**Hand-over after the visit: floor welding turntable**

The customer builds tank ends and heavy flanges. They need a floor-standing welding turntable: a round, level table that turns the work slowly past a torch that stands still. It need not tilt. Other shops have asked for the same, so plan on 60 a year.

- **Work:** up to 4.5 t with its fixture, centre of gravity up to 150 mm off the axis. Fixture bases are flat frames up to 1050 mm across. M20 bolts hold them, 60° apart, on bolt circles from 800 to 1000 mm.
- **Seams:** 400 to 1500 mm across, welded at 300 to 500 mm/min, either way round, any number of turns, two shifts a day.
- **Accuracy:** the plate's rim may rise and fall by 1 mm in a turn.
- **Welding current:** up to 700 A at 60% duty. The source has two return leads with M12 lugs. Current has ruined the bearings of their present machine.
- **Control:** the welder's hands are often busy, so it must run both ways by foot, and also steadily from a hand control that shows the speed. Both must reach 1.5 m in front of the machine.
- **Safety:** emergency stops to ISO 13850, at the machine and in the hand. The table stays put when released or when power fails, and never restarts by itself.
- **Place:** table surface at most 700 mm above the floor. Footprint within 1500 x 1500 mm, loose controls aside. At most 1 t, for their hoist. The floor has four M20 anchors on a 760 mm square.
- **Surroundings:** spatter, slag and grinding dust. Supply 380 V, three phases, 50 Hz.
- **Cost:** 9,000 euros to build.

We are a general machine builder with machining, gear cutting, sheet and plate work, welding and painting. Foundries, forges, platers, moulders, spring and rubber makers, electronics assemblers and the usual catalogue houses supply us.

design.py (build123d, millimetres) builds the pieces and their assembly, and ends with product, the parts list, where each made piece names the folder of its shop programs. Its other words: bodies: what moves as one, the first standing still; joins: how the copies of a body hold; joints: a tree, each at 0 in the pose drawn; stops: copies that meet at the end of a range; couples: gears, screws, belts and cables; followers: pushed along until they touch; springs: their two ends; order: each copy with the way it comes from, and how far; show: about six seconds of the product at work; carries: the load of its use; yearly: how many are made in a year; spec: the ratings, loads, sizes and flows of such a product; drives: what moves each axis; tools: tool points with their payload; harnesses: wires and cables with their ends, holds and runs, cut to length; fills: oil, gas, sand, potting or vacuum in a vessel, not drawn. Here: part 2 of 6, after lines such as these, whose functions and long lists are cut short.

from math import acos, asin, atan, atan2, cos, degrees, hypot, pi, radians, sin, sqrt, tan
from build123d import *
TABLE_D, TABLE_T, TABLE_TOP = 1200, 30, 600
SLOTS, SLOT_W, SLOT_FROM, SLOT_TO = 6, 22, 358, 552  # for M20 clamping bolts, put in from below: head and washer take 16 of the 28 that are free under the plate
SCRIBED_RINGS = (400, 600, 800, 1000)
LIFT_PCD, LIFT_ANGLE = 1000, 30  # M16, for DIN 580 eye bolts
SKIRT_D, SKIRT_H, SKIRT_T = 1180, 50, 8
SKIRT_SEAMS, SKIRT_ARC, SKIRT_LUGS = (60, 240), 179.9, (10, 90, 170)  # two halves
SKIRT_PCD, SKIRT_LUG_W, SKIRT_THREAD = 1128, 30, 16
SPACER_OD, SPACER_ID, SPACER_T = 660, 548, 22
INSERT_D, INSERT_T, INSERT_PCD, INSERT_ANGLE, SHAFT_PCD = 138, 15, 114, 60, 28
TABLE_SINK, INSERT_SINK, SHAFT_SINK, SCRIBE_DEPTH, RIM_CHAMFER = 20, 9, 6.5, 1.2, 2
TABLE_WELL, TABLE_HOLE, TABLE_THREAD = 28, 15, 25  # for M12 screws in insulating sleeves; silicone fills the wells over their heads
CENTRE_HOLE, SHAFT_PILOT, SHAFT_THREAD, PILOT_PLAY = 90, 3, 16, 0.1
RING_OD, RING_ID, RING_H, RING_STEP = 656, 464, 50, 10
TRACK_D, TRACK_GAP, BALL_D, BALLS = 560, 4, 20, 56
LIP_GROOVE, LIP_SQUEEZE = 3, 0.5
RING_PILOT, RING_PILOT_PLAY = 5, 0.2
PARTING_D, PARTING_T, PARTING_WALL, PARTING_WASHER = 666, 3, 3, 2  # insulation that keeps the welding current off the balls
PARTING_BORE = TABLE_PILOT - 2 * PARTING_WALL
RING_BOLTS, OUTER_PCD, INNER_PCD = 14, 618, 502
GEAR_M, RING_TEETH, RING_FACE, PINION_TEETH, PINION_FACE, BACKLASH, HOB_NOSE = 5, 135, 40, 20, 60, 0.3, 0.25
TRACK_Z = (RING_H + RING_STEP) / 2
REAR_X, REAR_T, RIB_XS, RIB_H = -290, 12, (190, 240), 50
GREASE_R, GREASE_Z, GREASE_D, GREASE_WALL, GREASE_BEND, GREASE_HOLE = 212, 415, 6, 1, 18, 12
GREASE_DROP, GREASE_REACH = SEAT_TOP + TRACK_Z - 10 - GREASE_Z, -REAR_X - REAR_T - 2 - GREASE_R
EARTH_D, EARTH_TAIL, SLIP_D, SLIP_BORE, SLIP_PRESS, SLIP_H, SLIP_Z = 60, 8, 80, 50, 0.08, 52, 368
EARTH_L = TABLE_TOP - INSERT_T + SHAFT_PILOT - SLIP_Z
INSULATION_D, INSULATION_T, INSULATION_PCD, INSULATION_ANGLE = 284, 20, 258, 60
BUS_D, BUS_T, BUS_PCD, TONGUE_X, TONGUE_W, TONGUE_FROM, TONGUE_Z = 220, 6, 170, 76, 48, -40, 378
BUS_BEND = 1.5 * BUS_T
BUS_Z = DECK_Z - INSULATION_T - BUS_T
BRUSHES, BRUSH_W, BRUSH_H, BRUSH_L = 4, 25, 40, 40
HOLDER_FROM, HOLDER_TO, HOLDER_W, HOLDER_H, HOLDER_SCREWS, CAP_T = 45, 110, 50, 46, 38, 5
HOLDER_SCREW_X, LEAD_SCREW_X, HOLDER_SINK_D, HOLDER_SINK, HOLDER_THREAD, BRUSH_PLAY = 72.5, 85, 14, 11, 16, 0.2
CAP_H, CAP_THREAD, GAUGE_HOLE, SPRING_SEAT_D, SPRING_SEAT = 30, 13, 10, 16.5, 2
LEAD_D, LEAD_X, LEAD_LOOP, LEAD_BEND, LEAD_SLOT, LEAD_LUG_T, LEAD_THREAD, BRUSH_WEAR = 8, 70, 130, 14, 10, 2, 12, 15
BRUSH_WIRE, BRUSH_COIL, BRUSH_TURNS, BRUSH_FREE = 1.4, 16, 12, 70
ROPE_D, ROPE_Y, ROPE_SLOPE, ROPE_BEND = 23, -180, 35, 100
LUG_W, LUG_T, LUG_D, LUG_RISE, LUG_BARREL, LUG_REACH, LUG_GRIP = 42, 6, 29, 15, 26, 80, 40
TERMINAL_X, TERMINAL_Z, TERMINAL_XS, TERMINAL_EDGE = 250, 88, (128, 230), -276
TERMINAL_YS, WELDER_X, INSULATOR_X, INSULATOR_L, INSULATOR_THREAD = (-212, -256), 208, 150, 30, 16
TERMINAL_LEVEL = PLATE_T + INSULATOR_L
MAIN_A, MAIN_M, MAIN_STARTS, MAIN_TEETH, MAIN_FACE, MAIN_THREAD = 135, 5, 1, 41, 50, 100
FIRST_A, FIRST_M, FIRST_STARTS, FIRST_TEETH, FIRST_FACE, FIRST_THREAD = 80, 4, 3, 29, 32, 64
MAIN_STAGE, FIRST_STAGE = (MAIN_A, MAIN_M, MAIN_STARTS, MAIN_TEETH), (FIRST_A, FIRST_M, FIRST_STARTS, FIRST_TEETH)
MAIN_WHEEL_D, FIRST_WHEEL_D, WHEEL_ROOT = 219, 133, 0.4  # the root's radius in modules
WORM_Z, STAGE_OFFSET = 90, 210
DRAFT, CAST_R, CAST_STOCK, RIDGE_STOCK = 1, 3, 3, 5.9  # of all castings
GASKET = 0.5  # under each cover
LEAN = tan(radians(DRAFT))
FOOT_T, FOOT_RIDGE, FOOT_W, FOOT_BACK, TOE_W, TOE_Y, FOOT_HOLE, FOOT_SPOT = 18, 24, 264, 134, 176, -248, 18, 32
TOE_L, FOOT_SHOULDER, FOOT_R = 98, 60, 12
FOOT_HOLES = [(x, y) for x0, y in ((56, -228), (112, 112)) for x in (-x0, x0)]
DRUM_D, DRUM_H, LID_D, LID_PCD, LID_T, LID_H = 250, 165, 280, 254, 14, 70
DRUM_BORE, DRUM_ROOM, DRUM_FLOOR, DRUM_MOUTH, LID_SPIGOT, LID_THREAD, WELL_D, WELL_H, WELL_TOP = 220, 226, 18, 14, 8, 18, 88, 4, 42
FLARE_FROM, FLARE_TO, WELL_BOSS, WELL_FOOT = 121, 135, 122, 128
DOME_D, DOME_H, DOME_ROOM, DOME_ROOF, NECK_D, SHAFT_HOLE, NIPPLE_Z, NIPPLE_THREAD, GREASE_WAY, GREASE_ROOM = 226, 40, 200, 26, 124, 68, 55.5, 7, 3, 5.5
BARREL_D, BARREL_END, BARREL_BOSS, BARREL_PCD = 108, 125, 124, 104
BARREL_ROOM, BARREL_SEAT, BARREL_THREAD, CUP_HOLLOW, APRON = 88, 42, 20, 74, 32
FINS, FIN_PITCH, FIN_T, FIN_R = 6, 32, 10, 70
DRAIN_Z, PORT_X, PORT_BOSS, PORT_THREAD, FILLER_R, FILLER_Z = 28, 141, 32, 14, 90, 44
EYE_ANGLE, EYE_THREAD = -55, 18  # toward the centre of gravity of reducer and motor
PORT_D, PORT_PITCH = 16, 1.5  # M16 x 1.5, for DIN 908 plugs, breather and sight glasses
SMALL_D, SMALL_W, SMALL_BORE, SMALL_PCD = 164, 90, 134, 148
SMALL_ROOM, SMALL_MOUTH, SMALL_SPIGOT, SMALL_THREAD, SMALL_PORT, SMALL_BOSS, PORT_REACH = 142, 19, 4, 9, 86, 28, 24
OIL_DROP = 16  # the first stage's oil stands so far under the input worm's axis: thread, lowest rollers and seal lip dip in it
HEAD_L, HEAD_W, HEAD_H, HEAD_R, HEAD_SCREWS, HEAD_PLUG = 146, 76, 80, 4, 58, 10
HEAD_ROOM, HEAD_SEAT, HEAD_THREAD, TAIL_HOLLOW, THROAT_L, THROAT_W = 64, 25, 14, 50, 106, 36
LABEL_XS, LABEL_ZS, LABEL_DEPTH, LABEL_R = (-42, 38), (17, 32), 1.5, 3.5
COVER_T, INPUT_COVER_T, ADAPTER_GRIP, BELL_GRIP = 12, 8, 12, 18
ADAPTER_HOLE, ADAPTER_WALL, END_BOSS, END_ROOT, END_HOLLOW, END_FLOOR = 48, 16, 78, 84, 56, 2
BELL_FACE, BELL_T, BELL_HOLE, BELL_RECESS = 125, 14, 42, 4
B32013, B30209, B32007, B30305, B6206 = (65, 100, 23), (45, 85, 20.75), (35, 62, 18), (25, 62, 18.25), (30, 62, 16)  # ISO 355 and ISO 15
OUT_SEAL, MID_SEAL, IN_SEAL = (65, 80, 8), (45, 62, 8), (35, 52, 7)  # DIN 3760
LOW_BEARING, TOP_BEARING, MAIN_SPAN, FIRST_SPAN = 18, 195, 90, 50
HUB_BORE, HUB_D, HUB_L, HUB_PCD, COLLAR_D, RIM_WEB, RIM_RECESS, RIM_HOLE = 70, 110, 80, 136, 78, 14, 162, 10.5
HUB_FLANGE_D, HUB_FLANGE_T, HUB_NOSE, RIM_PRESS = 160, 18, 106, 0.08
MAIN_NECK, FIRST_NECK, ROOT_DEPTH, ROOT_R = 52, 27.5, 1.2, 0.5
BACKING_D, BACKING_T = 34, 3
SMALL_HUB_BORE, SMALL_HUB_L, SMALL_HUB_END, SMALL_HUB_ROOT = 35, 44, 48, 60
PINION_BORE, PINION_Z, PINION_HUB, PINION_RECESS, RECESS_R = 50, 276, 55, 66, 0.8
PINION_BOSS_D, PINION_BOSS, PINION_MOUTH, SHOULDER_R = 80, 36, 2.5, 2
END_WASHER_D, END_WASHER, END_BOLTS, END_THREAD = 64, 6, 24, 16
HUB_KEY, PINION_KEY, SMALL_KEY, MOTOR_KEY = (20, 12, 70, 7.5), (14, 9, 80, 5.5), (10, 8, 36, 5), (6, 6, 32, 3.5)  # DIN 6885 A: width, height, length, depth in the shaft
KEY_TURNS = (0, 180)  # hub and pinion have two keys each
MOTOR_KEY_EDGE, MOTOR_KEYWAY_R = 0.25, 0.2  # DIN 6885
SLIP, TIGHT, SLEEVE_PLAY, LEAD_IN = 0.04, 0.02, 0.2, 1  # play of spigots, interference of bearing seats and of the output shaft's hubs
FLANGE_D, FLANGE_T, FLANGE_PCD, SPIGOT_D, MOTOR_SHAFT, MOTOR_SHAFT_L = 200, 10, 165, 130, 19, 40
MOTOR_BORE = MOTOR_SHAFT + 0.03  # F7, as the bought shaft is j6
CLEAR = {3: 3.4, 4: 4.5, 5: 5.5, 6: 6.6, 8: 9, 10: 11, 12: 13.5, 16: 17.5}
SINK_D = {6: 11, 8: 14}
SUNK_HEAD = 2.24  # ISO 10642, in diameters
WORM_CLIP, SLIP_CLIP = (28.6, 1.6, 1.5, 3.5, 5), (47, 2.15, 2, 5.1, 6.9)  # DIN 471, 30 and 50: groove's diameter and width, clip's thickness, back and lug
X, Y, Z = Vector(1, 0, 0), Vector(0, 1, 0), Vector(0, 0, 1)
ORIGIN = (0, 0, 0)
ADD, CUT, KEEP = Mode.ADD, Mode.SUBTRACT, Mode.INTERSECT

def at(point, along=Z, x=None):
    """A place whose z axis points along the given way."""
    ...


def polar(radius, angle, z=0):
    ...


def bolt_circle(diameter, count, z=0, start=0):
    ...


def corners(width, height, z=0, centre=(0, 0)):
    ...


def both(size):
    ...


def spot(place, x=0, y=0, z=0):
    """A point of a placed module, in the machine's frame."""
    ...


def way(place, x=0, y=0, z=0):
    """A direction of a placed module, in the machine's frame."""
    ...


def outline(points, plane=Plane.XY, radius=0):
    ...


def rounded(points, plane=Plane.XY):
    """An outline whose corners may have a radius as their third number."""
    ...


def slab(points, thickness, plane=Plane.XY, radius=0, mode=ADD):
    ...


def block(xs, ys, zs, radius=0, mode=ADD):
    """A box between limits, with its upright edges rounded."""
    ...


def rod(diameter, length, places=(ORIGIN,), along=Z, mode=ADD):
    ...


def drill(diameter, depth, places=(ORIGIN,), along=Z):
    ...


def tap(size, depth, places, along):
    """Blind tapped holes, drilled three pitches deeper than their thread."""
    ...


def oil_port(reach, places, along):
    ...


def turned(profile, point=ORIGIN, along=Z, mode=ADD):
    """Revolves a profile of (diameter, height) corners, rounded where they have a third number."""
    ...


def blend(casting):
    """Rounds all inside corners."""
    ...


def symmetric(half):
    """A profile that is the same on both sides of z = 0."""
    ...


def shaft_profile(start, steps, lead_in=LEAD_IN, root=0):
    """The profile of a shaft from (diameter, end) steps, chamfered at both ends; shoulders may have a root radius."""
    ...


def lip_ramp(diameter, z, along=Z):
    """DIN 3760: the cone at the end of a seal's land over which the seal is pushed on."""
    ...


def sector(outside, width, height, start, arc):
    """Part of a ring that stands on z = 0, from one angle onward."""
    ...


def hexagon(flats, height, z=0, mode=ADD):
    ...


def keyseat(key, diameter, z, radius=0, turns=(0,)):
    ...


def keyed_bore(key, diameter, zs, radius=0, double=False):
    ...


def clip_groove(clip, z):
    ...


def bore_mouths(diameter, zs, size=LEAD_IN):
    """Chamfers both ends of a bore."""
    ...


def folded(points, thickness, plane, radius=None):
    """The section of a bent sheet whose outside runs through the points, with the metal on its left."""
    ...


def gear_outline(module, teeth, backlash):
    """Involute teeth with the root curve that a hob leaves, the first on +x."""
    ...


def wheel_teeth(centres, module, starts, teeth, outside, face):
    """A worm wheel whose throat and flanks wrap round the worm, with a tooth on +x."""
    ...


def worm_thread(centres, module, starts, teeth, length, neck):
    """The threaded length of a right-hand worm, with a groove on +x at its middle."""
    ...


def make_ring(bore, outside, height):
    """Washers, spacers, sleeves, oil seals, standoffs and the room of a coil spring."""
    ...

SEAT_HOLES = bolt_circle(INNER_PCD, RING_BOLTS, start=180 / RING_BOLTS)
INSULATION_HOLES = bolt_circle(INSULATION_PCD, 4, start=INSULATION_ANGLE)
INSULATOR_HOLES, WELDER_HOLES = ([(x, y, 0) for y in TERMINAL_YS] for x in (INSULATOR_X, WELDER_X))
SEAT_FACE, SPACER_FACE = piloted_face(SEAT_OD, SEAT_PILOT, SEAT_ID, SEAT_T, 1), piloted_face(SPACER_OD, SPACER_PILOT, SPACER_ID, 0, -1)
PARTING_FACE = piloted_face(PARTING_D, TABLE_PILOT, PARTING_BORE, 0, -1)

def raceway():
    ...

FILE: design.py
def make_slewing_inner_ring():
    with BuildPart() as ring:
        turned([(RING_ID, 0), (TRACK_D - TRACK_GAP, 0), (TRACK_D - TRACK_GAP, RING_H), (RING_ID, RING_H)])
        raceway()
        bore_mouths(RING_ID, (0, RING_H))
        add(Pos(0, 0, RING_STEP - LIP_GROOVE) * make_ring(TRACK_D - 16, TRACK_D, LIP_GROOVE), mode=CUT)
        drill(CLEAR[16], RING_H, SEAT_HOLES)
        drill(10, 10, [(1 - RING_ID / 2, 0, TRACK_Z)], -X)  # M10 x 1 grease port
        drill(4, (TRACK_D - RING_ID) / 2, [(-RING_ID / 2, 0, TRACK_Z)], -X)
        drill(BALL_D + 4, 3, [(RING_ID / 2 - 1, 0, TRACK_Z)], X)  # face of the loading plug
    return ring.part


def make_slewing_gear_ring():
    top = RING_STEP + RING_H
    with BuildPart() as ring:
        extrude(Pos(0, 0, RING_STEP) * gear_outline(GEAR_M, RING_TEETH, 0), RING_FACE, dir=Z)
        rod(RING_OD, RING_H, [(0, 0, RING_STEP)])
        drill(TRACK_D + TRACK_GAP, top)
        raceway()
        bore_mouths(TRACK_D + TRACK_GAP, (RING_STEP, top))
        add(Pos(0, 0, RING_H) * make_ring(TRACK_D, TRACK_D + 16, LIP_GROOVE), mode=CUT)
        drill(12, TABLE_THREAD, bolt_circle(OUTER_PCD, RING_BOLTS, top), -Z)  # M12
    return ring.part


def make_slewing_seal():
    """Sits in a groove of one ring and presses on the face of the other."""
    return make_ring(TRACK_D - 15, TRACK_D + 15, LIP_GROOVE + LIP_SQUEEZE)


def make_slewing_ball():
    with BuildPart() as ball:
        Sphere(BALL_D / 2)
    return ball.part


def make_slewing_cage():
    with BuildPart() as cage:
        turned([(TRACK_D - 3, -13), (TRACK_D + 3, -13), (TRACK_D + 3, 13), (TRACK_D - 3, 13)])
        with PolarLocations(TRACK_D / 2, BALLS, 180 / BALLS):
            Cylinder(BALL_D / 2 + 0.1, 6, rotation=(0, 90, 0), mode=CUT)
    return cage.part


def make_grease_elbow():
    """Screwed into the ring along -z; the tube leaves along +x."""
    reach = RING_ID / 2 - GREASE_R
    with BuildPart() as elbow:
        rod(10, reach + 7, [(0, 0, -7)])
        block(both(12), both(12), (reach - 8, reach + 6), 2)
        rod(12, 20, [(0, 0, reach)], X)
        drill(6, 10, [(10, 0, reach)], X)
        drill(4, 10, [(0, 0, reach)], X)
        drill(3, reach + 8, [(0, 0, -7)])
    return elbow.part


def make_grease_tube():
    with BuildPart() as tube:
        with BuildLine():
            FilletPolyline(ORIGIN, (0, 0, -GREASE_DROP), (-GREASE_REACH, 0, -GREASE_DROP), radius=GREASE_BEND)
        with BuildSketch():
            Circle(GREASE_D / 2)
            Circle(GREASE_D / 2 - GREASE_WALL, mode=CUT)
        sweep()
    return tube.part


def make_grease_nipple():
    """A bulkhead union with a DIN 71412 head."""
    with BuildPart() as nipple:
        turned([(0, -REAR_T - 12), (12, -REAR_T - 12), (12, 6), (7, 6), (4.5, 11), (6.5, 13), (6.5, 14), (4, 16), (0, 16)])
        hexagon(17, 6)
        drill(6, 10, [(0, 0, -REAR_T - 12)])
        drill(2, REAR_T + 28, [(0, 0, -REAR_T - 12)])
    return nipple.part


# ======== Table

SKIRT_HOLES = [polar(SKIRT_PCD / 2, seam + angle) for seam in SKIRT_SEAMS for angle in SKIRT_LUGS]


def make_faceplate():
    with BuildPart() as plate:
        turned([(CENTRE_HOLE, 0), (TABLE_D - 2, 0), (TABLE_D, 1), (TABLE_D, TABLE_T - RIM_CHAMFER), (TABLE_D - 2 * RIM_CHAMFER, TABLE_T),
                (INSERT_D, TABLE_T), (INSERT_D, TABLE_T - INSERT_T), (CENTRE_HOLE, TABLE_T - INSERT_T)])
        for ring in SCRIBED_RINGS:
            turned([(ring - 2 * SCRIBE_DEPTH, TABLE_T), (ring, TABLE_T - SCRIBE_DEPTH), (ring + 2 * SCRIBE_DEPTH, TABLE_T)], mode=CUT)
        with BuildSketch():
            with PolarLocations((SLOT_FROM + SLOT_TO) / 2, SLOTS):
                SlotCenterToCenter(SLOT_TO - SLOT_FROM, SLOT_W)
        extrude(amount=TABLE_T, mode=CUT)
        with Locations(*bolt_circle(OUTER_PCD, RING_BOLTS, TABLE_T)):
            CounterBoreHole(TABLE_HOLE / 2, TABLE_WELL / 2, TABLE_SINK)
        drill(8, TABLE_T, bolt_circle(INSERT_PCD, 4, start=INSERT_ANGLE))  # M8
        drill(16, TABLE_T, bolt_circle(LIFT_PCD, 2, start=LIFT_ANGLE))
        tap(8, SKIRT_THREAD, SKIRT_HOLES, Z)
    return plate.part


def make_table_spacer():
    """Its spigot centres the table in the parting ring; it is turned together with the faceplate, after welding"""
    with BuildPart() as spacer:
        turned([(SPACER_ID, SPACER_T), (SPACER_OD, SPACER_T), *SPACER_FACE])
        drill(TABLE_HOLE, SPACER_T, bolt_circle(OUTER_PCD, RING_BOLTS))
    return spacer.part


def make_parting_ring():
    """Insulates the table from the slewing ring; its collar lines the spigot, and its rim stands out so that dust cannot bridge it"""
    with BuildPart() as ring:
        turned([(PARTING_BORE, PARTING_T), (PARTING_D, PARTING_T), *PARTING_FACE])
        bore_mouths(PARTING_BORE, (-RING_PILOT, PARTING_T), ROOT_R)
        drill(TABLE_HOLE, PARTING_T, bolt_circle(OUTER_PCD, RING_BOLTS))
    return ring.part


def make_parting_sleeve():
    """Stands on the gear ring, and ends just under the table screw's steel washer."""
    reach = PARTING_T + SPACER_T + TABLE_T - TABLE_SINK + PARTING_WASHER
    return make_ring(12 + 2 * SLEEVE_PLAY, TABLE_HOLE - SLEEVE_PLAY, reach - 2 * SLEEVE_PLAY)


def make_parting_washer():
    return make_ring(TABLE_HOLE, TABLE_WELL - 2 * SLEEVE_PLAY, PARTING_WASHER)


def make_skirt():
    """One half: with it unscrewed, the reducer slides out under the table with its pinion on."""
    with BuildPart() as skirt:
        sector(SKIRT_D, SKIRT_T, SKIRT_H, (180 - SKIRT_ARC) / 2, SKIRT_ARC)
    return skirt.part


def make_skirt_lug():
    """About its screw"""
    with BuildPart() as lug:
        block((-SKIRT_LUG_W / 2, SKIRT_LUG_W), both(SKIRT_LUG_W), (0, SKIRT_T), SKIRT_T)
        rod(SKIRT_D - 2 * SKIRT_T, SKIRT_T, [(-SKIRT_PCD / 2, 0, 0)], mode=KEEP)
        drill(CLEAR[8], SKIRT_T)
    return lug.part


def make_centre_insert():
    with BuildPart() as insert:
        turned(shaft_profile(0, [(INSERT_D - PILOT_PLAY, INSERT_T)]))
        drill(EARTH_D, SHAFT_PILOT)  # centres the earth shaft
        with Locations(*bolt_circle(INSERT_PCD, 4, INSERT_T, INSERT_ANGLE)):
            CounterBoreHole(CLEAR[8] / 2, SINK_D[8] / 2, INSERT_SINK)
        with Locations(*bolt_circle(SHAFT_PCD, 3, INSERT_T, INSERT_ANGLE)):
            CounterBoreHole(CLEAR[6] / 2, SINK_D[6] / 2, SHAFT_SINK)
    return insert.part


# ======== Welding return

def make_earth_shaft():
    with BuildPart() as shaft:
        turned(shaft_profile(-EARTH_TAIL, [(SLIP_BORE + SLIP_PRESS, SLIP_H), (EARTH_D - PILOT_PLAY, EARTH_L)]))
        clip_groove(SLIP_CLIP, -SLIP_CLIP[1])  # the clip keeps the slip ring on when the current warms it
        tap(6, SHAFT_THREAD, bolt_circle(SHAFT_PCD, 3, EARTH_L, INSERT_ANGLE), -Z)
    return shaft.part


def make_slip_ring():
    with BuildPart() as ring:
        turned([(SLIP_BORE, 0), (SLIP_D - 4, 0), (SLIP_D, 2), (SLIP_D, SLIP_H), (SLIP_BORE + 2, SLIP_H), (SLIP_BORE, SLIP_H - 1)])
    return ring.part


BRUSH_PLACES = [Rot(0, 0, 360 * k / BRUSHES) for k in range(BRUSHES)]
HOLDER_HOLES = [(HOLDER_SCREW_X, y, 0) for y in both(HOLDER_SCREWS)]
LEAD_SCREW = (LEAD_SCREW_X, HOLDER_SCREWS / 2, -HOLDER_H)
BUS_HOLES = [spot(place, *hole) for place in BRUSH_PLACES for hole in HOLDER_HOLES]
BUS_SCREWS = bolt_circle(BUS_PCD, BRUSHES, start=180 / BRUSHES)


def make_insulating_plate():
    with BuildPart() as plate:
        turned([(CENTRE_HOLE, 0), (INSULATION_D, 0), (INSULATION_D, INSULATION_T), (CENTRE_HOLE, INSULATION_T)])
        drill(CLEAR[8], INSULATION_T, INSULATION_HOLES)
        drill(HOLDER_SINK_D, INSULATION_T, BUS_HOLES)  # room for the holders' screws, which clamp metal on metal
        with Locations(*[(x, y, INSULATION_T) for x, y, _ in BUS_SCREWS]):
            CounterBoreHole(CLEAR[6] / 2, HOLDER_SINK_D / 2, HOLDER_SINK)  # the heads stay 3 clear of the deck
    return plate.part


def make_bus_plate():
    """Its tongue is bent down to take the rope's lug."""
    bolt = TONGUE_Z - BUS_Z
    with BuildPart() as plate:
        rod(BUS_D, BUS_T)
        extrude(folded([(TONGUE_FROM, BUS_T), (ROPE_Y, BUS_T), (ROPE_Y, bolt - TONGUE_W / 2)], BUS_T, Plane.YZ.offset(TONGUE_X), BUS_BEND), TONGUE_W / 2, both=True)
        drill(CENTRE_HOLE, BUS_T)
        drill(CLEAR[6], BUS_T, BUS_HOLES + BUS_SCREWS)
        drill(CLEAR[12], BUS_T, [(TONGUE_X, ROPE_Y, bolt)], Y)
    return plate.part


def make_brush_holder():
    """A channel that hangs under the bus plate, which closes it."""
    with BuildPart() as holder:
        block((HOLDER_FROM, HOLDER_TO), both(HOLDER_W), (-HOLDER_H, 0))
        block((HOLDER_FROM, HOLDER_TO), both(BRUSH_W + BRUSH_PLAY), (-BRUSH_H - BRUSH_PLAY, 0), mode=CUT)
        block((LEAD_X - BRUSH_WEAR, HOLDER_TO), both(LEAD_SLOT), (-HOLDER_H, 0), mode=CUT)
        drill(LEAD_SLOT, HOLDER_H, [(LEAD_X - BRUSH_WEAR, 0, 0)], -Z)
        tap(6, HOLDER_THREAD, HOLDER_HOLES, -Z)
        tap(6, LEAD_THREAD, [LEAD_SCREW], Z)
        tap(5, CAP_THREAD, [(HOLDER_TO, y, -BRUSH_H / 2) for y in both(HOLDER_SCREWS)], -X)
    return holder.part


def make_brush_cap():
    with BuildPart() as cap:
        block(both(HOLDER_W), both(CAP_H), (0, CAP_T), 3)
        drill(SPRING_SEAT_D, SPRING_SEAT)
        drill(GAUGE_HOLE, CAP_T)  # the brush's wear is gauged through it
        drill(CLEAR[5], CAP_T, [(x, 0, 0) for x in both(HOLDER_SCREWS)])
    return cap.part


def make_brush():
    with BuildPart() as brush:
        block((SLIP_D / 4, SLIP_D / 2 + BRUSH_L), both(BRUSH_W), both(BRUSH_H))
        drill(SLIP_D, BRUSH_H, [(0, 0, -BRUSH_H / 2)])
        drill(SPRING_SEAT_D, SPRING_SEAT, [(SLIP_D / 2 + BRUSH_L, 0, 0)], -X)
    return brush.part


def make_brush_lead():
    """Copper rope of 35 mm2, from the brush through the holder's floor to its lug; placed like the holder."""
    x, y, z = LEAD_SCREW
    start, level = (LEAD_X, 0, -BRUSH_H - BRUSH_PLAY / 2), z - LEAD_D / 2 - 1.5
    low = level - 2 * LEAD_BEND - 2
    with BuildPart() as lead:
        with BuildLine():
            FilletPolyline(start, (LEAD_X, 0, low), (LEAD_LOOP, y, low), (LEAD_LOOP, y, level), (x + 20, y, level), radius=LEAD_BEND)
        with BuildSketch(Plane(origin=start)):
            Circle(LEAD_D / 2)
        sweep()
        rod(LEAD_D + 2.5, 16, [(x + 10, y, level)], X)
        block((x - 7, x + 13), (y - 7, y + 7), (z - LEAD_LUG_T, z), 4)
        drill(CLEAR[6], LEAD_LUG_T, [LEAD_SCREW], -Z)
    return lead.part


BRUSH_SPRING_FROM, BRUSH_SPRING_TO = SLIP_D / 2 + BRUSH_L - SPRING_SEAT, HOLDER_TO + SPRING_SEAT


def make_brush_spring():
    """Presses a new brush with 38 N, and a worn one with 22 N."""
    return make_ring(BRUSH_COIL - 2 * BRUSH_WIRE, BRUSH_COIL, BRUSH_SPRING_TO - BRUSH_SPRING_FROM)


def make_rope_lug():
    """The palm lies on z = 0 round its bolt; the barrel points along +x."""
    with BuildPart() as lug:
        block((-LUG_W / 2, LUG_BARREL + 2 * LUG_T), both(LUG_W), (0, LUG_T), 2 * LUG_T)
        rod(LUG_D, LUG_REACH - LUG_BARREL, [(LUG_BARREL, 0, LUG_RISE)], X)
        drill(ROPE_D, LUG_GRIP, [(LUG_REACH, 0, LUG_RISE)], -X)
        drill(13, LUG_T)
    return lug.part


UPPER_LUG = at((TONGUE_X, ROPE_Y, TONGUE_Z), -Y, X) * Rot(0, 0, -ROPE_SLOPE)
LOWER_LUG = at((TERMINAL_X, ROPE_Y, TERMINAL_Z), -Y, Z)


def make_return_rope():
    start, end = (spot(lug, LUG_REACH - LUG_GRIP, 0, LUG_RISE) for lug in (UPPER_LUG, LOWER_LUG))
    knee = spot(UPPER_LUG, (TERMINAL_X - TONGUE_X) / cos(radians(ROPE_SLOPE)), 0, LUG_RISE)
    with BuildPart() as rope:
        with BuildLine():
            FilletPolyline(start, knee, end, radius=ROPE_BEND)
        with BuildSketch(Plane(origin=start, z_dir=way(UPPER_LUG, 1))):
            Circle(ROPE_D / 2)
        sweep()
    return rope.part


def make_return_terminal():
    """A copper angle on two insulators: its arm takes the rope, and its foot the welder's two leads, each on a bolt of its own"""
    bolt, back = TERMINAL_Z - TERMINAL_LEVEL, ROPE_Y + BUS_T
    with BuildPart() as terminal:
        extrude(folded([(TERMINAL_EDGE, 0), (back, 0), (back, bolt + LUG_W / 2)], BUS_T, Plane.YZ.offset(TERMINAL_XS[0]), BUS_BEND), TERMINAL_XS[1] - TERMINAL_XS[0], dir=X)
        block((TERMINAL_XS[1], TERMINAL_X + LUG_W / 2), (ROPE_Y, back), [bolt + z for z in both(LUG_W)])
        drill(CLEAR[12], BUS_T, [(TERMINAL_X, ROPE_Y, bolt)], Y)
        drill(CLEAR[12], BUS_T, WELDER_HOLES)
        drill(CLEAR[10], BUS_T, INSULATOR_HOLES)
    return terminal.part


def make_return_insulator():
    with BuildPart() as insulator:
        turned([(0, -12), (10, -12), (10, 0), (30, 0), (30, 8), (24, 12), (24, INSULATOR_L), (10, INSULATOR_L), (10, INSULATOR_L - INSULATOR_THREAD), (0, INSULATOR_L - INSULATOR_THREAD)])
    return insulator.part


# ======== Reducer

DRUM_TOP, BARREL_FACE, SMALL_FACE, HEAD_FACE = (size - GASKET for size in (DRUM_H, BARREL_END, SMALL_W / 2, HEAD_L / 2))
WORM_AT, HEAD_TOP, HEAD_CHIN = (0, -MAIN_A, WORM_Z), FIRST_A + HEAD_H / 2, FIRST_A - HEAD_H / 2 - 2
MAIN_PORTS = [(PORT_X, 0, DRAIN_Z), (PORT_X, 0, WORM_Z)]
LID_HOLES, BARREL_HOLES = bolt_circle(LID_PCD, 8, start=22.5), bolt_circle(BARREL_PCD, 4, start=45)
SMALL_HOLES, HEAD_HOLES, FLANGE_HOLES = bolt_circle(SMALL_PCD, 6), corners(HEAD_SCREWS, HEAD_SCREWS), bolt_circle(FLANGE_PCD, 4, start=45)


def barrel_section(radius, front):
    """Round about the worm, with a drafted top that runs into the drum and an apron down to the foot."""
    crown, back = Vector(-MAIN_A, WORM_Z) + Vector(polar(radius, 90 + DRAFT)), -DRUM_D / 4
    chin = (-MAIN_A - front, WORM_Z - sqrt(radius**2 - front**2))
    with BuildSketch(Plane.YZ) as section:
        with BuildLine():
            Polyline(crown, (back, crown.Y + (back - crown.X) * LEAN), (back, FOOT_T / 2), (chin[0], FOOT_T / 2), chin)
            RadiusArc(chin, crown, radius)
        make_face()
        if front < radius:
            fillet(section.vertices().sort_by_distance((*chin, 0))[0], 4 * CAST_R)
    return section.sketch


def face_stock(y):
    """The stock on sole and joint face, which thins with the draft."""
    return RIDGE_STOCK - abs(y) * LEAN


def main_housing_body(stock=0):
    """The outside as cast, parted at y = 0; the stock lies on the faces that are machined."""
    sole = lambda y: -face_stock(y) if stock else 0
    side = [(TOE_W / 2, TOE_Y, FOOT_R), (TOE_W / 2 + TOE_L * LEAN, TOE_Y + TOE_L, FOOT_R), (FOOT_W / 2 - FOOT_SHOULDER * LEAN, -FOOT_SHOULDER, FOOT_R),
            (FOOT_W / 2, 0), (FOOT_W / 2 - FOOT_BACK * LEAN, FOOT_BACK, FOOT_R)]
    ys, tip, finned = (TOE_Y, 0, FOOT_BACK), -MAIN_A - FIN_R, (FINS - 1) * FIN_PITCH / 2
    with BuildPart() as fin:
        extrude(barrel_section(FIN_R, FIN_R), FIN_T, both=True)
        slab([(-FIN_T / 2, tip), (FIN_T / 2, tip), (FIN_T / 2 - tip * LEAN, 0), (tip * LEAN - FIN_T / 2, 0)], DRUM_H, mode=KEEP)
        fillet([e for e in fin.edges() - fin.edges().filter_by(Axis.X) if e.center().Y < -DRUM_D / 3 and e.center().Z > FOOT_T], 4)
    with BuildPart() as body:
        extrude(rounded(side + [(-x, *rest) for x, *rest in side[::-1]]), FOOT_RIDGE, both=True)
        extrude(outline([(y, sole(y)) for y in ys] + [(y, FOOT_RIDGE - abs(y) * LEAN) for y in ys[::-1]], Plane.YZ), FOOT_W, both=True, mode=KEEP)
        turned([(0, FOOT_T / 2), (DRUM_D, FOOT_T / 2), (DRUM_D, FLARE_FROM, 8), (LID_D, FLARE_TO, 4), (LID_D, DRUM_TOP + 2 * stock), (0, DRUM_TOP + 2 * stock)])
        if stock:
            extrude(outline([*((y, DRUM_TOP + face_stock(y)) for y in (-LID_D, 0, LID_D)), (0, 2 * DRUM_TOP)], Plane.YZ), LID_D, both=True, mode=CUT)
        extrude(barrel_section(BARREL_D / 2, APRON), finned, both=True)
        with GridLocations(FIN_PITCH, 0, FINS, 1):
            add(fin.part)
        for along in (X, -X):
            turned([(0, finned), (BARREL_BOSS, finned), (BARREL_BOSS, BARREL_FACE + stock), (0, BARREL_FACE + stock)], WORM_AT, along)
        rod(PORT_BOSS, 25, [(x + stock, y, z) for x, y, z in MAIN_PORTS], -X)
        blend(body)
    return body.part


def main_housing_room(stock=0):
    """The cored room of wheel and worm; the seats are cast smaller by their stock."""
    mouth, seat = DRUM_BORE - 2 * stock, B30209[1] - 2 * stock
    with BuildPart() as room:
        turned([(0, LOW_BEARING - WELL_H), (WELL_D, LOW_BEARING - WELL_H, CAST_R), (WELL_D, WELL_TOP),
                (WELL_BOSS, WELL_TOP, CAST_R), (WELL_FOOT, DRUM_FLOOR, 5), (DRUM_ROOM, DRUM_FLOOR, 5), (DRUM_ROOM, DRUM_TOP - DRUM_MOUTH - 8), (mouth, DRUM_TOP - DRUM_MOUTH + stock * 8 / 3),
                (mouth, DRUM_TOP + 3 * stock), (0, DRUM_TOP + 3 * stock)])
        turned(symmetric([(0, BARREL_FACE + stock), (seat, BARREL_FACE + stock), (seat, BARREL_END - BARREL_SEAT + stock), (BARREL_ROOM, BARREL_END - BARREL_SEAT - 1.5)]), WORM_AT, X)
    return room.part


def make_main_housing():
    """On its foot, about the output axis; the worm lies along x in the finned barrel."""
    with BuildPart() as housing:
        add(main_housing_body())
        add(main_housing_room(), mode=CUT)
        drill(B32013[1], WELL_TOP, [(0, 0, LOW_BEARING)])
        drill(FOOT_HOLE, FOOT_RIDGE, FOOT_HOLES)
        drill(FOOT_SPOT, FOOT_RIDGE, [(x, y, FOOT_T) for x, y in FOOT_HOLES])
        oil_port(PORT_X - DRUM_ROOM / 2 + 5, MAIN_PORTS, -X)  # drain and sight glass
        tap(10, LID_THREAD, [(x, y, DRUM_TOP) for x, y, _ in LID_HOLES], -Z)
        for side in (-1, 1):
            tap(8, BARREL_THREAD, [(side * BARREL_FACE, y - MAIN_A, z + WORM_Z) for y, z, _ in BARREL_HOLES], X * -side)
    return housing.part


CUP_SHOULDER = TOP_BEARING + B32013[2] - DRUM_H
NIPPLE_AT, FILLER_AT, EYE_AT = (0, NECK_D / 2, NIPPLE_Z), (FILLER_R, 0, FILLER_Z), polar(FILLER_R, EYE_ANGLE, FILLER_Z)


def output_cover_body():
    """As cast, parted under the flange, with stock on the faces that are turned."""
    spigot, neck, top = DRUM_BORE + 2 * CAST_STOCK, NECK_D + 2 * CAST_STOCK, LID_T + CAST_STOCK
    with BuildPart() as body:
        turned([(0, -LID_SPIGOT - CAST_STOCK), (spigot, -LID_SPIGOT - CAST_STOCK), (spigot + 1, -CAST_STOCK, CAST_R), (LID_D + 2 * CAST_STOCK + 1, -CAST_STOCK),
                (LID_D + 2 * CAST_STOCK, top), (DOME_D, top), (neck + 2, DOME_H, CAST_R), (neck, LID_H + CAST_STOCK), (0, LID_H + CAST_STOCK)])
        for boss in (FILLER_AT, EYE_AT):
            turned([(0, LID_T - FILLER_Z), (PORT_BOSS + 2, LID_T - FILLER_Z), (PORT_BOSS, CAST_STOCK), (0, CAST_STOCK)], boss)
        fillet([edge for edge in body.edges() if edge.geom_type == GeomType.BSPLINE], CAST_R)
    return body.part


def output_cover_room():
    """The cored hollow under the dome."""
    with BuildPart() as room:
        turned([(0, DOME_ROOF), (112, DOME_ROOF, 5), (DOME_ROOM - 4, 4, 5), (DOME_ROOM, -LID_SPIGOT - CAST_STOCK), (0, -LID_SPIGOT - CAST_STOCK)])
    return room.part


def make_output_cover():
    """The upper bearing lies above the oil, and is greased through the neck."""
    seal_floor = LID_H - OUT_SEAL[2]
    with BuildPart() as cover:
        add(output_cover_body())
        add(output_cover_room(), mode=CUT)
        turned(shaft_profile(-LID_SPIGOT, [(DRUM_BORE - PILOT_PLAY, 0), (LID_D, LID_T), (DOME_D, FILLER_Z), (NECK_D, LID_H)]), mode=KEEP)
        turned([(0, 0), (B32013[1], 0), (B32013[1], CUP_SHOULDER), (WELL_D, CUP_SHOULDER), (WELL_D, CUP_SHOULDER + GREASE_ROOM), (SHAFT_HOLE, CUP_SHOULDER + GREASE_ROOM),
                (SHAFT_HOLE, seal_floor), (OUT_SEAL[1], seal_floor), (OUT_SEAL[1], LID_H - LEAD_IN), (OUT_SEAL[1] + 2 * LEAD_IN, LID_H), (0, LID_H)], mode=CUT)
        tap(6, NIPPLE_THREAD, [NIPPLE_AT], -Y)
        drill(GREASE_WAY, (NECK_D - WELL_D) / 2 + 1, [NIPPLE_AT], -Y)
        drill(CLEAR[10], LID_T, LID_HOLES)
        oil_port(FILLER_Z, [FILLER_AT], -Z)  # filler and breather
        tap(10, EYE_THREAD, [EYE_AT], -Z)  # for the DIN 580 eye bolt that lifts the reducer
    return cover.part


def make_neck_nipple():
    """DIN 71412 A, M6."""
    with BuildPart() as nipple:
        turned([(0, -5.5), (6, -5.5), (6, 3), (4.5, 7), (6.5, 8.5), (6.5, 9), (4, 10.5), (0, 10.5)])
        hexagon(7, 3)
        drill(2, 16, [(0, 0, -5.5)])
    return nipple.part


def make_gasket(bore, outside, holes, size):
    """Oil paper, whose thickness is picked to set the play of the taper bearings"""
    with BuildPart() as gasket:
        if outside:
            rod(outside, GASKET)
        else:
            block(both(HEAD_H), both(HEAD_W), (0, GASKET), HEAD_R)
        drill(bore + GASKET, GASKET)
        drill(CLEAR[size], GASKET, holes)
    return gasket.part


def make_lid_gasket():
    return make_gasket(DRUM_BORE, LID_D, LID_HOLES, 10)


def make_barrel_gasket():
    return make_gasket(B30209[1], BARREL_BOSS, BARREL_HOLES, 8)


def make_side_gasket():
    return make_gasket(SMALL_BORE, SMALL_D - 2, SMALL_HOLES, 6)


def make_head_gasket():
    return make_gasket(B32007[1], None, HEAD_HOLES, 6)


OUTPUT_START, OUTPUT_END = LOW_BEARING + 1, PINION_Z + PINION_HUB - 1
PINION_SEAT = PINION_Z - PINION_BOSS
PINION_KEY_Z = (PINION_SEAT + OUTPUT_END) / 2 + SHOULDER_R
OUTPUT_STEPS = [(B32013[0] + TIGHT, LOW_BEARING + B32013[2]), (COLLAR_D, WORM_Z - HUB_L / 2), (HUB_BORE + TIGHT, WORM_Z + HUB_L / 2 - 1),
                (B32013[0] + TIGHT, TOP_BEARING + B32013[2]), (OUT_SEAL[0] - SLIP, PINION_SEAT), (PINION_BORE + TIGHT, OUTPUT_END)]
SLEEVE_L = TOP_BEARING - WORM_Z - HUB_L / 2
RIM_HOLES = bolt_circle(HUB_PCD, 6, start=30)


def make_output_shaft():
    """Heights are from the reducer's foot."""
    with BuildPart() as shaft:
        turned(shaft_profile(OUTPUT_START, OUTPUT_STEPS))
        fillet(shaft.edges().filter_by(GeomType.CIRCLE).sort_by_distance((0, 0, PINION_SEAT))[0], SHOULDER_R)
        lip_ramp(OUT_SEAL[0], PINION_SEAT)
        keyseat(HUB_KEY, HUB_BORE, WORM_Z, turns=KEY_TURNS)
        keyseat(PINION_KEY, PINION_BORE, PINION_KEY_Z, turns=KEY_TURNS)
        tap(8, END_THREAD, [(0, y, OUTPUT_END) for y in both(END_BOLTS)], -Z)
    return shaft.part


def make_output_sleeve():
    return make_ring(B32013[0] + SLEEVE_PLAY, COLLAR_D, SLEEVE_L)


def make_wheel_hub():
    """The bronze rim is pressed on against the flange, H7/s6, and screwed."""
    with BuildPart() as hub:
        turned(shaft_profile(-HUB_L / 2, [(HUB_D, -HUB_FLANGE_T), (HUB_FLANGE_D, 0), (HUB_NOSE, HUB_L / 2)]))
        turned(shaft_profile(-LEAD_IN, [(HUB_D + RIM_PRESS, RIM_WEB + LEAD_IN)]))
        keyed_bore(HUB_KEY, HUB_BORE, both(HUB_L), ROOT_R, double=True)
        bore_mouths(HUB_BORE, both(HUB_L))
        drill(10, HUB_FLANGE_T, RIM_HOLES, -Z)  # M10
    return hub.part


def make_main_wheel():
    with BuildPart() as wheel:
        wheel_teeth(*MAIN_STAGE, MAIN_WHEEL_D, MAIN_FACE)
        turned([(0, -MAIN_FACE / 2), (RIM_RECESS, -MAIN_FACE / 2), (RIM_RECESS, 0), (HUB_D + 2 * LEAD_IN, 0), (HUB_D, LEAD_IN), (HUB_D, RIM_WEB),
                (RIM_RECESS, RIM_WEB), (RIM_RECESS, MAIN_FACE / 2), (0, MAIN_FACE / 2)], mode=CUT)
        drill(RIM_HOLE, RIM_WEB, RIM_HOLES)
    return wheel.part


CIRCLIP_AT = STAGE_OFFSET + SMALL_HUB_L / 2 + B6206[2]
WORM_START = -MAIN_SPAN - 21
WORM_STEPS = [(B30209[0] + TIGHT, -MAIN_SPAN), (MAIN_NECK, MAIN_SPAN), (B30209[0] + TIGHT, -WORM_START), (MID_SEAL[0] - SLIP, STAGE_OFFSET - SMALL_HUB_L / 2),
              (SMALL_HUB_BORE - SLIP, STAGE_OFFSET + SMALL_HUB_L / 2 - 0.5), (B6206[0] + TIGHT / 2, CIRCLIP_AT + 6)]
BARREL_SPIGOT, ADAPTER_L = BARREL_END - MAIN_SPAN - B30209[2], STAGE_OFFSET - SMALL_W / 2 - BARREL_END


def make_main_worm():
    """About the middle of its thread; its long end carries the first wheel."""
    with BuildPart() as worm:
        worm_thread(*MAIN_STAGE, MAIN_THREAD, MAIN_NECK)
        turned(shaft_profile(WORM_START, WORM_STEPS, root=ROOT_R))
        lip_ramp(MID_SEAL[0], STAGE_OFFSET - SMALL_HUB_L / 2)
        clip_groove(WORM_CLIP, CIRCLIP_AT)
        keyseat(SMALL_KEY, SMALL_HUB_BORE, STAGE_OFFSET, ROOT_R)
    return worm.part


def make_worm_cover():
    with BuildPart() as cover:
        turned(shaft_profile(-BARREL_SPIGOT, [(B30209[1] - SLIP, 0), (BARREL_BOSS, COVER_T)]))
        drill(CUP_HOLLOW, BARREL_SPIGOT, along=-Z)
        drill(CLEAR[8], COVER_T, BARREL_HOLES)
    return cover.part


def make_stage_adapter():
    """Closes the main barrel, carries the small housing and parts the two oil baths."""
    end = ADAPTER_L + SMALL_SPIGOT
    with BuildPart() as adapter:
        turned(shaft_profile(-BARREL_SPIGOT, [(B30209[1] - SLIP, 0), (BARREL_BOSS, ADAPTER_L - COVER_T), (SMALL_D, ADAPTER_L), (SMALL_BORE - PILOT_PLAY, end)]))
        turned([(0, -BARREL_SPIGOT), (CUP_HOLLOW, -BARREL_SPIGOT), (CUP_HOLLOW, end - ADAPTER_WALL), (ADAPTER_HOLE, end - ADAPTER_WALL), (ADAPTER_HOLE, end - MID_SEAL[2]),
                (MID_SEAL[1], end - MID_SEAL[2]), (MID_SEAL[1], end - LEAD_IN), (MID_SEAL[1] + 2 * LEAD_IN, end), (0, end)], mode=CUT)
        with Locations(*[(x, y, end) for x, y, _ in BARREL_HOLES]):
            CounterBoreHole(CLEAR[8] / 2, SINK_D[8] / 2, end - ADAPTER_GRIP)
        drill(CLEAR[6], ADAPTER_L, SMALL_HOLES)
    return adapter.part


def make_first_wheel():
    with BuildPart() as wheel:
        wheel_teeth(*FIRST_STAGE, FIRST_WHEEL_D, FIRST_FACE)
        turned([(0, -SMALL_HUB_L / 2), (SMALL_HUB_END, -SMALL_HUB_L / 2), (SMALL_HUB_ROOT, -FIRST_FACE / 2),
                (SMALL_HUB_ROOT, FIRST_FACE / 2), (SMALL_HUB_END, SMALL_HUB_L / 2), (0, SMALL_HUB_L / 2)])
        keyed_bore(SMALL_KEY, SMALL_HUB_BORE, both(SMALL_HUB_L))
        bore_mouths(SMALL_HUB_BORE, both(SMALL_HUB_L))
    return wheel.part


SMALL_DRAIN = (0, -SMALL_PORT, 0)

def small_housing_body():
    """The outside as cast, parted at z = 0, with stock on the faces that are machined."""
    face, end, top, lean = SMALL_FACE + CAST_STOCK, HEAD_FACE + CAST_STOCK, HEAD_TOP + CAST_STOCK, HEAD_W / 2 * LEAN
    with BuildPart() as body:
        extrude(outline([(-end - lean, 0), (end + lean, 0), (end + lean, top + lean), (-end - lean, top + lean)]), HEAD_W / 2, both=True, taper=DRAFT)
        fillet(body.faces().filter_by(Plane.XY).edges(), 2 * CAST_R)
        turned(symmetric([(0, face), (SMALL_D - 2 * face * LEAN, face), (SMALL_D, 0)]))
        blend(body)
        turned([(0, -12), (SMALL_BOSS + 36, -12), (SMALL_BOSS - 10, CAST_STOCK), (0, CAST_STOCK)], SMALL_DRAIN, -Y)
    return body.part


def small_housing_room(stock=0):
    """The cored room of wheel and worm; the seats are cast smaller by their stock."""
    mouth, seat = SMALL_BORE - 2 * stock, B32007[1] - 2 * stock
    with BuildPart() as room:
        turned(symmetric([(0, SMALL_FACE + stock), (mouth, SMALL_FACE + stock), (mouth, SMALL_W / 2 - SMALL_MOUTH + stock), (SMALL_ROOM, SMALL_W / 2 - SMALL_MOUTH - 5, CAST_R)]))
        turned(symmetric([(0, HEAD_FACE + stock), (seat, HEAD_FACE + stock), (seat, HEAD_FACE - HEAD_SEAT + stock), (HEAD_ROOM, HEAD_FACE - HEAD_SEAT - 1)]), (0, FIRST_A, 0), X)
        block(both(THROAT_L), (FIRST_A / 2, FIRST_A), both(THROAT_W))
    return room.part


def make_small_housing():
    """About the first wheel's axis; the input worm lies along x in the square head at +y."""
    with BuildPart() as housing:
        add(small_housing_body())
        add(small_housing_room(), mode=CUT)
        block(both(2 * SMALL_D), (-SMALL_D, HEAD_TOP), both(2 * SMALL_FACE), mode=KEEP)
        drill(2 * SMALL_BOSS, CAST_STOCK, [SMALL_DRAIN], -Y)
        slab([(LABEL_XS[i], LABEL_ZS[k]) for i, k in ((0, 0), (1, 0), (1, 1), (0, 1))], LABEL_DEPTH, Plane.XZ.offset(-HEAD_TOP), LABEL_R, CUT)  # panel for the type plate
        for side in (-1, 1):
            block(sorted((side * HEAD_FACE, side * SMALL_D)), (HEAD_CHIN, HEAD_TOP), both(SMALL_W), mode=CUT)
            tap(6, HEAD_THREAD, [(side * HEAD_FACE, FIRST_A + y, z) for y, z, _ in HEAD_HOLES], X * -side)
            tap(6, SMALL_THREAD, [(x, y, side * SMALL_FACE) for x, y, _ in SMALL_HOLES], Z * -side)
        bore_mouths(SMALL_BORE, both(2 * SMALL_FACE))
        oil_port(PORT_REACH, [(HEAD_PLUG, HEAD_TOP, 0)], -Y)  # filler and vent
        oil_port(PORT_REACH, [SMALL_DRAIN], Y)  # drain
    return housing.part


END_REACH, END_SEAT = (SMALL_W - SMALL_HUB_L) / 2, B6206[2] + 0.5


def make_side_cover():
    """Carries the floating bearing at the end of the main worm."""
    spigot = SMALL_BORE - PILOT_PLAY
    with BuildPart() as cover:
        turned([(0, END_FLOOR), (END_HOLLOW, END_FLOOR), (END_HOLLOW, END_SEAT - END_REACH), (B6206[1], END_SEAT - END_REACH), (B6206[1], LEAD_IN - END_REACH), (B6206[1] + 2 * LEAD_IN, -END_REACH),
                (END_BOSS, -END_REACH), (END_ROOT, -SMALL_SPIGOT), (spigot - 2 * LEAD_IN, -SMALL_SPIGOT), (spigot, LEAD_IN - SMALL_SPIGOT), (spigot, 0), (SMALL_D, 0),
                (SMALL_D, COVER_T - LEAD_IN), (SMALL_D - 2 * LEAD_IN, COVER_T), (0, COVER_T)])
        drill(CLEAR[6], COVER_T, SMALL_HOLES)
    return cover.part


INPUT_START, TAIL_SHOULDER = 5 - BELL_FACE, FIRST_SPAN - BACKING_T
INPUT_STEPS = [(IN_SEAL[0] - SLIP, -FIRST_SPAN - 18), (B32007[0] + TIGHT, -FIRST_SPAN), (42, 5 - FIRST_SPAN), (FIRST_NECK, TAIL_SHOULDER - 4), (29.4, TAIL_SHOULDER), (B30305[0] + TIGHT, FIRST_SPAN + 18)]
TAIL_SPIGOT, BELL_SPIGOT, BELL_L = HEAD_L / 2 - FIRST_SPAN - B30305[2], HEAD_L / 2 - FIRST_SPAN - B32007[2], BELL_FACE - HEAD_L / 2


def make_input_worm():
    """About the middle of its thread; its hollow end takes the IEC 80 shaft, 19 x 40 with a key of 6."""
    floor = INPUT_START + MOTOR_SHAFT_L
    with BuildPart() as worm:
        worm_thread(*FIRST_STAGE, FIRST_THREAD, FIRST_NECK)
        turned(shaft_profile(INPUT_START, INPUT_STEPS, root=ROOT_R))
        lip_ramp(IN_SEAL[0], INPUT_START, -Z)
        keyed_bore(MOTOR_KEY, MOTOR_BORE, (INPUT_START, floor), MOTOR_KEYWAY_R)
        bore_mouths(MOTOR_BORE, [INPUT_START])
    return worm.part


BACKING_BORE = B30305[0] + PILOT_PLAY


def make_backing_ring():
    """Gives the tail bearing its full abutment, as the worm's own shoulder has to pass the wheel's throat"""
    with BuildPart() as ring:
        add(make_ring(BACKING_BORE, BACKING_D, BACKING_T))
        bore_mouths(BACKING_BORE, [0], ROOT_R)
    return ring.part


def head_plate(height, stock=0):
    """The square of the head on z = 0, drafted outward as it rises."""
    with BuildSketch(Plane.XY.offset(-stock)) as square:
        RectangleRounded(HEAD_H, HEAD_W, HEAD_R)
    extrude(square.sketch, height + stock, taper=-DRAFT)


def make_input_cover():
    with BuildPart() as cover:
        head_plate(INPUT_COVER_T)
        turned(shaft_profile(-TAIL_SPIGOT, [(B30305[1] - SLIP, INPUT_COVER_T / 2)]))
        drill(TAIL_HOLLOW, TAIL_SPIGOT, along=-Z)
        drill(CLEAR[6], INPUT_COVER_T, HEAD_HOLES)
        drill(PORT_D, INPUT_COVER_T, [(OIL_DROP, 0, 0)])  # M16 x 1.5, for the sight glass
    return cover.part


def motor_bell_body(stock=0):
    """As cast, parted at the flange's face, before its bore is cored."""
    back = BELL_L - BELL_T
    with BuildPart() as body:
        head_plate(back, stock)
        turned([(0, back), (FLANGE_D, back, CAST_R), (FLANGE_D + 2 * (BELL_T + stock) * LEAN, BELL_L + stock), (0, BELL_L + stock)])
        fillet(body.faces().filter_by(Plane.XY).sort_by(Axis.Z)[1].inner_wires()[0].edges(), 2 * CAST_R)
    return body.part


def make_motor_bell():
    """IEC 80 B5 input: recess 130 x 4, four M10 on 165."""
    with BuildPart() as bell:
        add(motor_bell_body())
        turned(shaft_profile(-BELL_SPIGOT, [(B32007[1] - SLIP, BELL_T)]))
        turned([(0, -BELL_SPIGOT), (IN_SEAL[1], -BELL_SPIGOT), (IN_SEAL[1], IN_SEAL[2]), (BELL_HOLE, IN_SEAL[2]), (BELL_HOLE, BELL_L - BELL_RECESS),
                (SPIGOT_D, BELL_L - BELL_RECESS), (SPIGOT_D, BELL_L), (0, BELL_L)], mode=CUT)
        bore_mouths(IN_SEAL[1], [-BELL_SPIGOT])
        with Locations(*[(x, y, BELL_L) for x, y, _ in HEAD_HOLES]):
            CounterBoreHole(CLEAR[6] / 2, SINK_D[6] / 2, BELL_L - BELL_GRIP)
        drill(10, BELL_L, FLANGE_HOLES)  # M10
    return bell.part


def make_pinion():
    """Its boss lengthens the keys, and leaves a ledge under the teeth for a puller."""
    with BuildPart() as pinion:
        extrude(gear_outline(GEAR_M, PINION_TEETH, BACKLASH), PINION_FACE, dir=Z)
        turned(shaft_profile(-PINION_BOSS, [(PINION_BOSS_D, 0), (PINION_BOSS_D + 4 * RECESS_R, PINION_HUB)], root=RECESS_R))
        turned([(0, PINION_HUB), (PINION_RECESS, PINION_HUB, RECESS_R), (PINION_RECESS, PINION_FACE), (0, PINION_FACE)], mode=CUT)
        keyed_bore(PINION_KEY, PINION_BORE, (-PINION_BOSS, PINION_HUB), ROOT_R, double=True)
        bore_mouths(PINION_BORE, (-PINION_BOSS, PINION_HUB), PINION_MOUTH)
    return pinion.part


def make_pinion_washer():
    with BuildPart() as washer:
        rod(END_WASHER_D, END_WASHER)
        with Locations(*[(0, y, END_WASHER) for y in both(END_BOLTS)]):
            CounterSinkHole(CLEAR[8] / 2, SUNK_HEAD * 8 / 2, counter_sink_angle=90)
    return washer.part
